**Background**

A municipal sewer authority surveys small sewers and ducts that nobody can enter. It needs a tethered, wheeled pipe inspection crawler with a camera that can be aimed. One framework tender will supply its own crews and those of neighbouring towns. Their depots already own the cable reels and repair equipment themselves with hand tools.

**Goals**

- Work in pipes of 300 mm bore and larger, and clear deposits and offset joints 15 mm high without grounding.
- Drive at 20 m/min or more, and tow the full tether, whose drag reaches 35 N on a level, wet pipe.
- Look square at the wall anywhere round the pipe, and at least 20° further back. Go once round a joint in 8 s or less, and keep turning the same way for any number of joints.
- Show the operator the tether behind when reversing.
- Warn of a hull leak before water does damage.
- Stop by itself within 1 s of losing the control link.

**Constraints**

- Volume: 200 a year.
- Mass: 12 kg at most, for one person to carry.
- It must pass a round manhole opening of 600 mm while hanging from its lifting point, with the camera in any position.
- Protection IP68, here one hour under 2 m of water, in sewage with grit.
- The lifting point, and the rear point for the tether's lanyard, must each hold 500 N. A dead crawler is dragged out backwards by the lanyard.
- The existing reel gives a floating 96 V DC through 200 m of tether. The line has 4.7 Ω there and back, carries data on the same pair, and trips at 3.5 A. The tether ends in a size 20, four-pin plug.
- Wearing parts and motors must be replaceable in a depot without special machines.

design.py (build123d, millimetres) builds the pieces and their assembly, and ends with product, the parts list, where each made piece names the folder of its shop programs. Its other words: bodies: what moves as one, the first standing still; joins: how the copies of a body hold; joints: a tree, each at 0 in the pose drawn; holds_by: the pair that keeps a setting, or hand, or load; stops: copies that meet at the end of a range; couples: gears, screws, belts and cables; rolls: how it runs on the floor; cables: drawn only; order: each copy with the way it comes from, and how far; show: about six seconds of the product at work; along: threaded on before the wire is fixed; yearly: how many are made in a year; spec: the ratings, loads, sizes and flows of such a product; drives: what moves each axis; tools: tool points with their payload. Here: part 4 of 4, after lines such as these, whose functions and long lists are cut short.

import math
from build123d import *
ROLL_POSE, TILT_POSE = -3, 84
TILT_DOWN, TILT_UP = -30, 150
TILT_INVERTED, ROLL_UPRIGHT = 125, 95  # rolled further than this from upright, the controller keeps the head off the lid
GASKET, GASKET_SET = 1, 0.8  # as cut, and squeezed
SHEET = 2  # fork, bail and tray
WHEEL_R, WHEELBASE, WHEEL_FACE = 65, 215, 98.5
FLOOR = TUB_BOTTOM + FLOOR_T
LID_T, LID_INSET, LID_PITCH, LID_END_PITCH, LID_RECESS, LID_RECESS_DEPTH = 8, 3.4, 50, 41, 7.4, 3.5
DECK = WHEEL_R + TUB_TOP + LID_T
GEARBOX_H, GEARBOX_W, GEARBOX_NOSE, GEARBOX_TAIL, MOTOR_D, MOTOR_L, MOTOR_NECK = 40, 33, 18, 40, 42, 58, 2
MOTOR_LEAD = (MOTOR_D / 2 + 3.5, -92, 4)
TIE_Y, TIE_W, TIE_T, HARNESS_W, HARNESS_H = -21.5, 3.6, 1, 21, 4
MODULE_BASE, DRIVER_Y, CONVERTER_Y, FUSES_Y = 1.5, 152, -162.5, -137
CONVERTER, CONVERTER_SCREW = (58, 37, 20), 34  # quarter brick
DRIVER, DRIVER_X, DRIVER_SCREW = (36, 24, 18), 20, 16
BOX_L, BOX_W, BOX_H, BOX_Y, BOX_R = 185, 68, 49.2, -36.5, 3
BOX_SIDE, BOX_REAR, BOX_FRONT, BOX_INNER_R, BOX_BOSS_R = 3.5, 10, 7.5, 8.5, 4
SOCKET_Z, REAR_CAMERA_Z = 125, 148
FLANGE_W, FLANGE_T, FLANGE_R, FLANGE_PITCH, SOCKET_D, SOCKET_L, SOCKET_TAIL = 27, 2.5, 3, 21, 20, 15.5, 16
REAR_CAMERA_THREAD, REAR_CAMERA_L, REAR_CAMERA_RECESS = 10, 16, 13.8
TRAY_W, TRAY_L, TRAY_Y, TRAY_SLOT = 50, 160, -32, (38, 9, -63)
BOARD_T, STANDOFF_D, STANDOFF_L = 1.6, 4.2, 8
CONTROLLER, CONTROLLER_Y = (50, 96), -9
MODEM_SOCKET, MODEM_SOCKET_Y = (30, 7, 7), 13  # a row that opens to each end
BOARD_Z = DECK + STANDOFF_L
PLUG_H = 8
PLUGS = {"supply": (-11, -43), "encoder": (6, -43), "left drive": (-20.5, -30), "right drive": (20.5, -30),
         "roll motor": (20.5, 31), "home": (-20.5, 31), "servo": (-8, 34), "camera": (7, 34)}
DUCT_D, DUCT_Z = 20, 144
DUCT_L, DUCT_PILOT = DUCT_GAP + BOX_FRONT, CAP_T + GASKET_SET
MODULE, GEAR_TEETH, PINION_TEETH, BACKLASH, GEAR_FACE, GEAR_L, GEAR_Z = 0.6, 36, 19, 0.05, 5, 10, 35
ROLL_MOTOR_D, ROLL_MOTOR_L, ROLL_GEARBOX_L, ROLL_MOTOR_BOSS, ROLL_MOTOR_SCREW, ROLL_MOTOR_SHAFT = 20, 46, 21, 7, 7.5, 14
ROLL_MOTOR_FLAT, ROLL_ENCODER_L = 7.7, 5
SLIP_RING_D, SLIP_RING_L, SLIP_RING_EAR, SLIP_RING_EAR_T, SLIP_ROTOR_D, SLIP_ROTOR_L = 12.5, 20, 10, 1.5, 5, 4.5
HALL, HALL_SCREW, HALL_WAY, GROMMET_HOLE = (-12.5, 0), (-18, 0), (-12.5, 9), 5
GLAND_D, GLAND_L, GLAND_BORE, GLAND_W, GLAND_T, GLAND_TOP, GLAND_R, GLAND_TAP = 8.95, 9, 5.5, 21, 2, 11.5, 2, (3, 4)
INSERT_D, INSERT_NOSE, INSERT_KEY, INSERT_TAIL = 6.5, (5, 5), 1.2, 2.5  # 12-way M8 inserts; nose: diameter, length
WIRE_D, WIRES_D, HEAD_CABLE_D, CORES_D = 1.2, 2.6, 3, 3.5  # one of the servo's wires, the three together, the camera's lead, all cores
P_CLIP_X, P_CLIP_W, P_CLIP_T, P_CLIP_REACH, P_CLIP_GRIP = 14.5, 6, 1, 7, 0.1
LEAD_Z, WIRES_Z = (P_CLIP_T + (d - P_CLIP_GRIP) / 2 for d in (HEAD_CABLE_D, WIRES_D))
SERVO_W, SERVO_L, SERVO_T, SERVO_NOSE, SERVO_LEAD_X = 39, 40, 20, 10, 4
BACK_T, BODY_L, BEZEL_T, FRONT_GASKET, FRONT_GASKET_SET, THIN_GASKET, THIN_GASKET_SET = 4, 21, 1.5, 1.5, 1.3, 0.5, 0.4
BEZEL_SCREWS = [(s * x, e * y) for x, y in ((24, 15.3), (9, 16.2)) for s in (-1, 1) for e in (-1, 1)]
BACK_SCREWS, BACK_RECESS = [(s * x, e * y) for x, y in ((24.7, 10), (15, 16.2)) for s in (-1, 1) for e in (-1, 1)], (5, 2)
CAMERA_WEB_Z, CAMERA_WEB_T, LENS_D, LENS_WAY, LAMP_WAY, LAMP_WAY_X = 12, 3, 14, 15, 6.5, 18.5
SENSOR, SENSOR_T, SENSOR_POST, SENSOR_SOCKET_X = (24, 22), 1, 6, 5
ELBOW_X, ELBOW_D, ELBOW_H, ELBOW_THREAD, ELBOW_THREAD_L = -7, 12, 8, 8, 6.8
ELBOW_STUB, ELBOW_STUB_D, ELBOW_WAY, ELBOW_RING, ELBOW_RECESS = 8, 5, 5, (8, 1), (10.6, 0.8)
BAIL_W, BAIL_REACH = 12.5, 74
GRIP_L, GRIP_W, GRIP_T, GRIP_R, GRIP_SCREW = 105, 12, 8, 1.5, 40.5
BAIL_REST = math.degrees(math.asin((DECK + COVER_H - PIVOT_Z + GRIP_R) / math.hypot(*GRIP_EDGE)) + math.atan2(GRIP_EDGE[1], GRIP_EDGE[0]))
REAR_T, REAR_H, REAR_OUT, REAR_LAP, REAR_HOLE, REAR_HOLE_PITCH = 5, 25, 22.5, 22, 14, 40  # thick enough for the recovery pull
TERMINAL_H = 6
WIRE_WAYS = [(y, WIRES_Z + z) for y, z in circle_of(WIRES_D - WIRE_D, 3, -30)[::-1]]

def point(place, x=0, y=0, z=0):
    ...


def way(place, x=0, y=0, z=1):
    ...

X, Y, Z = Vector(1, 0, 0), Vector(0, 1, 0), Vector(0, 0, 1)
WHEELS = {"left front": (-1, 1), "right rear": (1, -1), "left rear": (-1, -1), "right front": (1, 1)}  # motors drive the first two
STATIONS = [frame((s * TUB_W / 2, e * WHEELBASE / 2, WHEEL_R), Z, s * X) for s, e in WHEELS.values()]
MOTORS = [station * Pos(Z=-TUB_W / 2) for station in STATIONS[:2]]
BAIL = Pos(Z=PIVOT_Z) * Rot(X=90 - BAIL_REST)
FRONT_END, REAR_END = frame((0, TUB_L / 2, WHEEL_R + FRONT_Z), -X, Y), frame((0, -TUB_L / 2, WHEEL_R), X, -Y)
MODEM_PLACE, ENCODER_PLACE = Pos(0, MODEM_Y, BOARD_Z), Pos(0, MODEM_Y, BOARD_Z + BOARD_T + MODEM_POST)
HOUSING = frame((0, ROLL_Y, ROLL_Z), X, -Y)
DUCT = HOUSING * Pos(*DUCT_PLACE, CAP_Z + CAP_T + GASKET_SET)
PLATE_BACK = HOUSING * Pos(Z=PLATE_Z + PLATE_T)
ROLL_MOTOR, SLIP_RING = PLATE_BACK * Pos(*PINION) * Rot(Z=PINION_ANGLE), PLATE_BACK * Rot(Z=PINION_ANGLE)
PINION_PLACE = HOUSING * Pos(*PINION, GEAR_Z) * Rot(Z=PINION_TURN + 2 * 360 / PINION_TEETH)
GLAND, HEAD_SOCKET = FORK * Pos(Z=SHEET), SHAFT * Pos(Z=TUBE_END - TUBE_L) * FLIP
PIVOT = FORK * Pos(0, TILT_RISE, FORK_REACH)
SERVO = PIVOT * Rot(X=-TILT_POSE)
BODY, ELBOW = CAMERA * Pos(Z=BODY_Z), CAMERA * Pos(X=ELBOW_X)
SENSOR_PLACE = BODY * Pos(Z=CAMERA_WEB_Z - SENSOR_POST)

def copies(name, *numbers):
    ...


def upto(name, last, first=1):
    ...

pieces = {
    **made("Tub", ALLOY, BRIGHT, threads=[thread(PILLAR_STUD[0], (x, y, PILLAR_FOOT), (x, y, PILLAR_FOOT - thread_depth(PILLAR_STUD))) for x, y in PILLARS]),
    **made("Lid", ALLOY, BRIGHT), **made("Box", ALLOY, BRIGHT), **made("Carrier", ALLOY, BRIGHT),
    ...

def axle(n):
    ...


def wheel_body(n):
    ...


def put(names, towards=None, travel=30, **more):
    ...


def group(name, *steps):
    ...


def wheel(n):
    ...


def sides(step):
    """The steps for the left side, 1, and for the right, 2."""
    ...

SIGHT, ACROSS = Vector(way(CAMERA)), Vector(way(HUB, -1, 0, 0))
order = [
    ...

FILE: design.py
    group("camera", put("Camera body-1"), put(upto("Camera post", 4), -SIGHT, 20), put("Camera module-1", -SIGHT, 25), put(upto("Camera screw", 4), -SIGHT, 15),
          put("Lamp board-1", SIGHT, 15), put(upto("Lamp screw", 2), SIGHT, 15), put("Lens hood-1", SIGHT, 10), put("Window seat-1", SIGHT, 10), put("Window-1", SIGHT, 10),
          put("Bezel gasket-1", SIGHT, 10), put("Bezel-1", SIGHT, 10), put(upto("Bezel screw", len(BEZEL_SCREWS)), SIGHT, 15), put("Back gasket-1", -SIGHT, 10),
          put("@camera back", -SIGHT, 10), put(upto("Back screw", len(BACK_SCREWS)), -SIGHT, 15), put("Tilt bracket-1", -SIGHT, 15), put(upto("Base screw", 4), -SIGHT, 35),
          put(["Servo-1", "Servo horn-1", "Servo idler-1"], -SIGHT, 30), put([*upto("Servo screw", 3), "Spline screw-1"], ACROSS, 15),
          put([*upto("Servo screw", 6, 4), "Spline screw-2"], -ACROSS, 15)),
    # The leads of servo and camera are potted in the gland on the bench; the camera hangs on them while the gland is screwed down
    group("gland", put("Gland-1"), put("Head plug-1", -Y, 10), put("Potting-1", in_place="poured"), put("Gland O-ring-1", -Y, 15)),
    put("@gland", Y, 25), put(upto("Gland screw", 2), Y, 15), put(["Wire clip-1", "Lead clip-1"], Y, 15), put(upto("Clip screw", 2), Y, 15),
    put("@camera", Y, 40), put(upto("Horn screw", 4), ACROSS, 15), put(upto("Horn screw", 8, 5), -ACROSS, 15), put("Valve cap-1", X, 15),
    put("Cover-1", Z, 60), put(upto("Cover screw", 6), Z, 60), put("Dust cap-1", -Y, 20),
    group("bail", put("Bail-1"), put("Grip-1", way(BAIL, 0, 0, -1), 20), put(upto("Grip screw", 2), way(BAIL), 15), *sides(lambda n, out: [
        put(f"Pivot bush-{n}", out, 10), put(f"Friction washer-{2 * n - 1}", out, 10), put(f"Bail plate-{n}", out, 10), put(f"Pivot washer-{n}", out, 10),
        put(f"Pivot screw-{n}", out, 25), put(f"Friction washer-{2 * n}", -out, 15), put(f"Pivot nut-{n}", -out, 15)])),
    put("@bail", Z, 100), *sides(lambda n, out: [put(upto("Plate washer", 4 * n, 4 * n - 3), out), put(upto("Plate screw", 4 * n, 4 * n - 3), out)]),
    put("Front bumper-1", Y), put(upto("Front bumper screw", 6), Y), put("Rear bumper-1", -Y),
    *sides(lambda n, out: [put(upto("Rear bumper screw", 3 * n, 3 * n - 2), out)]),
    *wheel(1), *wheel(2), *wheel(3), *wheel(4),
]


def lead(d, *through, finish="black rubber"):
    """Each place is (point, direction) on the chassis, or (body, frame, point, direction)."""
    places = [place if len(place) == 4 else ("chassis", Pos(), *place) for place in through]
    return {"d": d, "finish": finish, "through": [[body, point(home, *p), list(Vector(way(home, *v)).normalized())] for body, home, p, v in places]}


def plug(name):
    return PLUGS[name][0], PLUGS[name][1] + CONTROLLER_Y, BOARD_Z + BOARD_T + PLUG_H


RUN_Z, RUN_BEND, SLOT_Y = DECK - LID_T - 5, 15, TRAY_SLOT[2]  # the harness runs under the lid
BOX_WALL = BOX_Y - BOX_L / 2


def board_socket(board, x, end):
    """The mouth of a socket of modem or encoder, at its rear, -1, or its front, 1."""
    return Vector(point(board, x, end * MODEM_SOCKET_Y, BOARD_T + MODEM_SOCKET[2] / 2))


def terminal(x, y):
    return x, y, WHEEL_R + FLOOR + (DRIVER if y > 0 else CONVERTER)[2] + TERMINAL_H


def to_module(x, y, z=RUN_Z):
    """Along the tub, and down to the module at y."""
    end = math.copysign(1, y)
    return [((x, y - end * RUN_BEND, z), end * Y), ((x, y, z - RUN_BEND), -Z), (terminal(x, y), -Z)]


def down_slot(x, end):
    """Through the tray's slot into the tub, and on toward its rear, -1, or its front, 1."""
    return [((x, SLOT_Y, RUN_Z + RUN_BEND), -Z), ((x, SLOT_Y + end * RUN_BEND, RUN_Z), end * Y)]


def arch(start, stop, toward):
    """A half circle between two places that face the same way."""
    start, stop = Vector(start), Vector(stop)
    return [(start, toward), ((start + stop) / 2 + toward * (stop - start).length / 2, stop - start), (stop, -toward)]


def offset_bend(start, stop, toward):
    """Two equal arcs between two places that face each other."""
    start, stop = Vector(start), Vector(stop)
    chord = (stop - start).normalized()
    return [(start, toward), ((start + stop) / 2, 2 * chord.dot(toward) * chord - toward), (stop, toward)]


def through_lid(start, x, end):
    return [*arch(start, (x, SLOT_Y, start[2]), Z), *down_slot(x, end)]


def through_duct(name, x, y, depth=DUCT_PILOT):
    return [(plug(name), Z), ((x, BOX_Y + BOX_L / 2 - BOX_FRONT - 2, DUCT_Z + y), Y), ("chassis", DUCT, (x, y, -depth), -Z)]


def from_gland(s, y, z):
    """Out of the potting toward -x or +x, and through the clip there."""
    return [("fork", GLAND, (s * x, y, z), s * X) for x in (CORES_D / 2, P_CLIP_X + P_CLIP_W / 2)]


def on_servo(*places):
    return [("camera", SERVO, p, v) for p, v in places]


def drive_leads(s, side, motor):
    """Supply, signals and motor lead of one side. They lie side by side under the front gearbox's tie."""
    def tied(x, end, d):
        return [((s * x, end * y, WHEEL_R + (GEARBOX_H + d) / 2), Y) for y in (WHEELBASE / 2 + TIE_Y - TIE_W, WHEELBASE / 2 + TIE_Y + TIE_W)][::end]

    low, start, clear_y = WHEEL_R + GEARBOX_H / 2 + HARNESS_H / 2, Vector(point(motor, *MOTOR_LEAD)), 32
    return [lead(4, *[(p, -v) for p, v in to_module(s * 9, FUSES_Y, low)[::-1]], *tied(9, -1, 4), *[((s * 9, e * clear_y, RUN_Z), Y) for e in (-1, 1)], *tied(2.2, 1, 4),
                 *to_module(s * 9, DRIVER_Y, low), finish="red plastic"),
            lead(3, *through_lid(plug(f"{side} drive"), s * 14, 1), ((s * 14, clear_y, RUN_Z), Y), *tied(5.9, 1, 3), *to_module(s * 14, DRIVER_Y, low), finish="grey plastic"),
            lead(4, (start, s * X), (start + (s * X + Y) * (RUN_BEND + 1), Y), *tied(9.6, 1, 4), *to_module(s * 20, DRIVER_Y, low))]


def servo_wire(k, colour):
    """From their clip the three wires loop side by side over the servo's nose: 65 long, where full down-tilt takes 55."""
    side = 1.3 * (k - 1)
    return lead(WIRE_D, *from_gland(-1, *WIRE_WAYS[k]), ("fork", GLAND, (side - 25.5, 7.5, 4), Y),
                *on_servo(((-18, 18.5, 3 - side), X), ((-10.5 - side, 17, -4), -Z), ((-3, 15.5, -10.5 - side), X),
                          ((SERVO_LEAD_X + side, 16, -4.5), Z), ((SERVO_LEAD_X + side, SERVO_NOSE + 1.5, 0), -Y)), finish=f"{colour} plastic")


def camera_lead():
    """From its clip it crosses the servo's nose in a free loop of 106, where full down-tilt takes 92, and bends to a radius of 9 at the least.
    Tilted far back, the camera lays the loop behind the hub's flange; its route here keeps to the room that is free at every tilt."""
    return lead(HEAD_CABLE_D, *from_gland(1, 0, LEAD_Z), ("fork", GLAND, (27, 9.5, 3.5), (0, 5, 1)),
                *on_servo(((7, 14.5, 10), (-5, -1, -1)), ((-12, 17, 5.5), -X), ((-22, 8, 11), (0, -5, 3)), ((-14, -1.5, 14.5), (14, -5, -1))),
                ("camera", ELBOW, (0, ELBOW_STUB, -ELBOW_WAY), -Y))


SOCKET_MIDDLE = -SENSOR_T - 1.25

# Rails
#   96 V 3 A at most: from the reel's floating supply, with the data on it; socket, the modem's line filter, converter.
#     The reel's breaker trips at 3.5 A and on a leak to earth, and its latching stop button cuts the line.
#     200 m of tether, two cores of 0.75 mm2 each way, are 4.7 ohm and could pass 490 W. Rated torque takes 160 W (1.8 A, 87 V arrive), every motor at its limit 245 W (3 A, 82 V).
#   24 V 10 A: converter, fuse holder; 5 A fuse to each motor driver (2.5 A at 4 N m, limited to 3.7 A and 6 N m), 3 A fuse to the controller (J1, 1.8 A at most).
#   12 V 3 A: controller U2; roll motor bridge, both cameras, encoder and modem, 1 A in all.   3.3 V 0.05 A: controller U3, from 12 V; processor, sensors, roll encoder.
#   7.3 V 5 A: controller U1; servo (3 A stalled) and lamps (0.5 A).
#   Each feed to the head has its own fuse, at or under the 1.5 A a way of the head's plug: F2, 3 A quick, on the servo's two ways; F3, resettable,
#     0.75 A, on the lamps; F4, resettable, 0.2 A, on the camera. R10 holds a short there to 2.2 A until F4 trips, so that 12 V, the link and the drives stay up.
# Motors and sensors
#   Drive motors: three phases and Hall sensors in one lead to their drivers; enable, speed, direction and tacho from J3 and J4. Enable falls after 0.5 s without commands.
#   Roll motor: bridge U5, limited to 0.24 A and so to 1.5 N m, and its encoder, J5; the processor counts the angle from the home switch, J6, and cuts a stall after 0.3 s.
#   Head, through duct, slip ring, rotor tube and the gland's plug: from J7 the servo's plus and ground, on two ways each;
#     from J8 its signal and, in the black lead, 12 V and the video pair for the camera, 7.3 V and dimmer Q1 for the lamps.
#   Each kind of lead has its own number of ways, so that no plug fits another's socket: J1 2, J6 3, J7 4, J3 and J4 5 (wired alike), J5 6, J8 7, J2 8.
#   Link: modem, Ethernet, video encoder; J2 gives the encoder 12 V, the serial line and the front video, and the rear camera plugs into its second channel.
#   Attitude U6, and U7 for the hull's pressure and temperature, are on the controller: a fall of the 0.3 bar charge warns of a leak.
#   There are no brakes: the worm gears hold the wheels.
# Each lead is one line for all its cores, and ends on its socket without the plug's housing or a service loop
cables = [
    lead(3, ((0, BOX_WALL - GASKET_SET + SOCKET_TAIL, SOCKET_Z), Y), (board_socket(MODEM_PLACE, 0, -1), Y), finish="red plastic"),
    lead(2.5, *offset_bend((0, BOX_WALL + REAR_CAMERA_L, REAR_CAMERA_Z), board_socket(ENCODER_PLACE, 0, -1), Y)),
    lead(2.5, *arch(board_socket(MODEM_PLACE, 11, -1), board_socket(ENCODER_PLACE, 11, -1), -Y), finish="blue plastic"),
    lead(3, (plug("encoder"), Z), (board_socket(ENCODER_PLACE, PLUGS["encoder"][0], 1), -Y), finish="grey plastic"),
    lead(3, (board_socket(MODEM_PLACE, -3, 1), Y), ((-3, SLOT_Y, DECK + 2 * SHEET), -Z), *down_slot(-3, -1), *to_module(-18, CONVERTER_Y), finish="red plastic"),
    lead(4, *arch(terminal(-3, CONVERTER_Y), terminal(-3, FUSES_Y), Z), finish="red plastic"),
    lead(2.5, *through_lid(plug("supply"), 3, -1), *to_module(3, FUSES_Y), finish="red plastic"),
    *drive_leads(-1, "left", MOTORS[0]), *drive_leads(1, "right", MOTORS[1]),
    lead(2.5, *through_duct("roll motor", -2, 3.5, DUCT_PILOT - 3), ("chassis", ROLL_MOTOR, (-ROLL_MOTOR_FLAT, 0, ROLL_MOTOR_L), X), finish="red plastic"),
    lead(1.5, *through_duct("home", -4.5, 0), ("chassis", PLATE_BACK, (*HALL_WAY, 10), -Z), ("chassis", PLATE_BACK, (*HALL_WAY, -2), -Z),
         ("chassis", PLATE_BACK, (HALL[0], 3, -8), -Y), finish="grey plastic"),
    *[lead(3, *through_duct(name, x, -3), ("chassis", PLATE_BACK, (x, 0, SLIP_RING_L), -Z)) for name, x in (("servo", -1.8), ("camera", 1.8))],
    lead(3.5, ("fork", SLIP_RING, (0, 0, -SLIP_ROTOR_L), -Z), ("fork", HEAD_SOCKET, (0, 0, -INSERT_TAIL), Z)),
    lead(CORES_D, *[("fork", GLAND, (0, 0, z), Z) for z in (INSERT_TAIL - GLAND_L, LEAD_Z)]),  # the cores in the potting, drawn as one
    *[servo_wire(k, colour) for k, colour in enumerate(("brown", "red", "orange"))], camera_lead(),
    lead(WIRE_D, ("camera", ELBOW, (-1.5, 0, BACK_T), Z), *[("camera", SENSOR_PLACE, (x, 0, SOCKET_MIDDLE), X) for x in (ELBOW_X + 2.5, SENSOR_SOCKET_X - 2)]),
    lead(WIRE_D, *[("camera", SENSOR_PLACE, (x, 0, SOCKET_MIDDLE), X) for x in (SENSOR_SOCKET_X + 2, LAMP_WAY_X - 5)],
         ("camera", SENSOR_PLACE, (LAMP_WAY_X, 0, SOCKET_MIDDLE + 5), Z), ("camera", BODY, (LAMP_WAY_X, 0, CAMERA_WEB_Z + CAMERA_WEB_T), Z), finish="red plastic"),
]

product = {
    "name": "Pipe inspection crawler with roll-and-tilt camera",
    "yearly": 200,
    "pieces": pieces,
    "bodies": {
        "chassis": ["Tub-1"],
        **{f"{name} wheel": wheel_body(n) for n, name in enumerate(WHEELS, 1)},
        "bail": ["Bail-1", "Grip-1", *upto("Grip screw", 2)],
        "fork": ["Roll shaft-1", *upto("Roll bearing inner", 2), "Roll gear-1", "Gear set screw-1", "Magnet-1", "Slip ring rotor-1", "Rotor tube-1", "Head socket-1",
                 "Roll hub-1", "Hub clamp-1", *upto("Clamp screw", 2), "Hub set screw-1", "Fork-1", *upto("Fork bolt", 4), *upto("Fork nut", 4),
                 "Gland-1", "Gland O-ring-1", "Head plug-1", "Potting-1", *upto("Gland screw", 2), "Wire clip-1", "Lead clip-1", *upto("Clip screw", 2),
                 "Servo horn-1", "Servo idler-1", *upto("Spline screw", 2), *upto("Horn screw", 8)],
        "pinion": ["Roll pinion-1", "Pinion set screw-1", "Roll motor shaft-1"],
        "camera": ["Servo-1", "Tilt bracket-1", *upto("Servo screw", 6), "Camera back-1", "Back gasket-1", "Camera body-1", *upto("Back screw", len(BACK_SCREWS)), *upto("Base screw", 4),
                   "Feed-through-1", "Feed-through seal-1", "Feed-through nut-1", *upto("Camera post", 4), "Camera module-1", *upto("Camera screw", 4), "Lamp board-1",
                   *upto("Lamp screw", 2), "Lens hood-1", "Window seat-1", "Window-1", "Bezel gasket-1", "Bezel-1", *upto("Bezel screw", len(BEZEL_SCREWS))]},
    "joins": [  # the standoffs are self-clinching, drawn without their heads
        *[[f"Axle bearing inner-{k}", axle((k + 1) // 2), "press"] for k in range(1, 9)],
        *[[f"Axle seal-{n}", f"Carrier-{n}", "press"] for n in range(1, 5)],
        *[[f"Tyre-{n}", f"Wheel hub-{n}", "glue"] for n in range(1, 5)],
        *[[f"Roll bearing inner-{k}", "Roll shaft-1", "press"] for k in (1, 2)],
        *[[standoff, "Tray-1", "press"] for standoff in upto("Standoff", 8)],
        *[[f"Mount grommet-{n}", f"Motor mount-{n}", "snap"] for n in (1, 2)],
        ["Roll seal-1", "Bearing block-1", "press"], ["Grommet-1", "Motor plate-1", "snap"], ["Dust cap-1", "Tether socket-1", "press"], ["Magnet-1", "Roll gear-1", "glue"],
        ["Slip ring rotor-1", "Rotor tube-1", "glue"], ["Head socket-1", "Rotor tube-1", "glue"], ["Head plug-1", "Gland-1", "glue"], ["Potting-1", "Gland-1", "glue"]],
    "joints": [
        *[{"name": f"{name} axle", "type": "hinge", "on": "chassis", "moves": f"{name} wheel", "at": point(station), "axis": [-1, 0, 0]} for name, station in zip(WHEELS, STATIONS)],
        {"name": "camera roll", "type": "hinge", "on": "chassis", "moves": "fork", "at": point(HOUSING), "axis": [0, 1, 0]},
        {"name": "roll motor", "type": "hinge", "on": "chassis", "moves": "pinion", "at": point(PINION_PLACE), "axis": [0, 1, 0]},
        {"name": "camera tilt", "type": "hinge", "on": "fork", "moves": "camera", "at": point(PIVOT), "axis": list(ACROSS), "range": [TILT_DOWN - TILT_POSE, TILT_UP - TILT_POSE]},
        {"name": "bail", "type": "hinge", "on": "chassis", "moves": "bail", "at": point(BAIL), "axis": [-1, 0, 0], "range": [0, 180 - 2 * BAIL_REST],
         "holds_by": ["Friction washer-1", "Bail-1"]}],
    "stops": [{"joint": "bail", "at": end, "between": ["Grip-1", "Cover-1"]} for end in (0, 180 - 2 * BAIL_REST)],
    "couples": [  # the roll motor drives the camera; the couple names them the other way round
        {"follows": "left rear axle", "drive": "left front axle", "between": copies("Sprocket", 3, 1), "belt": "Chain-1"},
        {"follows": "right front axle", "drive": "right rear axle", "between": copies("Sprocket", 4, 2), "belt": "Chain-2"},
        {"follows": "roll motor", "drive": "camera roll", "ratio": -GEAR_TEETH / PINION_TEETH, "between": ["Roll pinion-1", "Roll gear-1"]}],
    "drives": [  # the tilt's speed is the controller's limit, as are both ends of its range
        {"joint": "left front axle", "by": ["Drive motor-1", "Drive output-1"], "rated": 4, "peak": 6, "speed": 360},
        {"joint": "right rear axle", "by": ["Drive motor-2", "Drive output-2"], "rated": 4, "peak": 6, "speed": 360},
        {"joint": "camera roll", "by": ["Roll motor-1", "Roll motor shaft-1"], "rated": 1, "peak": 1.5, "speed": 60},
        {"joint": "camera tilt", "by": ["Servo horn-1", "Servo-1"], "rated": 0.8, "peak": 2.5, "speed": 60}],
    # The controller tilts the head forward before it rolls it out of the upright sector, and outside this sector tilts it no further back
    "interlocks": [{"joint": "camera tilt", "range": [TILT_DOWN - TILT_POSE, TILT_INVERTED - TILT_POSE],
                    "unless": {"camera roll": [-ROLL_UPRIGHT - ROLL_POSE, ROLL_UPRIGHT - ROLL_POSE]}}],
    "tools": [{"on": "Bezel-1", "at": point(BODY, z=BODY_L + FRONT_GASKET_SET + BEZEL_T), "payload_kg": 0}],
    "rolls": {"along": [0, 1, 0], "wheels": [[f"{name} axle", f"Tyre-{n}"] for n, name in enumerate(WHEELS, 1)]},
    "cables": cables,
    "order": order,
    "show": [{"move": {"camera tilt": -TILT_POSE}, "seconds": 1}, {"light": True, "seconds": 0.3}, {"move": {"roll": 250}, "seconds": 1.7},
             {"move": {"camera tilt": 0}, "seconds": 0.9}, {"move": {"camera roll": 360}, "seconds": 2.4}, {"move": {"camera tilt": -TILT_POSE - 25, "roll": 0}, "seconds": 1.5}],
    "spec": {"grams": 8200, "size": [2 * WHEEL_FACE, None, None], "volts": 96, "watts": 245, "ip": 68,  # with the tether's plug or the cap on the socket
             "loads": [{"on": "Grip-1", "newtons": 500, "way": way(BAIL), "at": point(BAIL, z=BAIL_REACH - SHEET - GRIP_T)},
                       {"on": "Rear bumper-1", "newtons": 500, "way": [0, -1, 0], "at": point(REAR_END, z=REAR_OUT)}]},  # a dead crawler is dragged out on its locked wheels
}
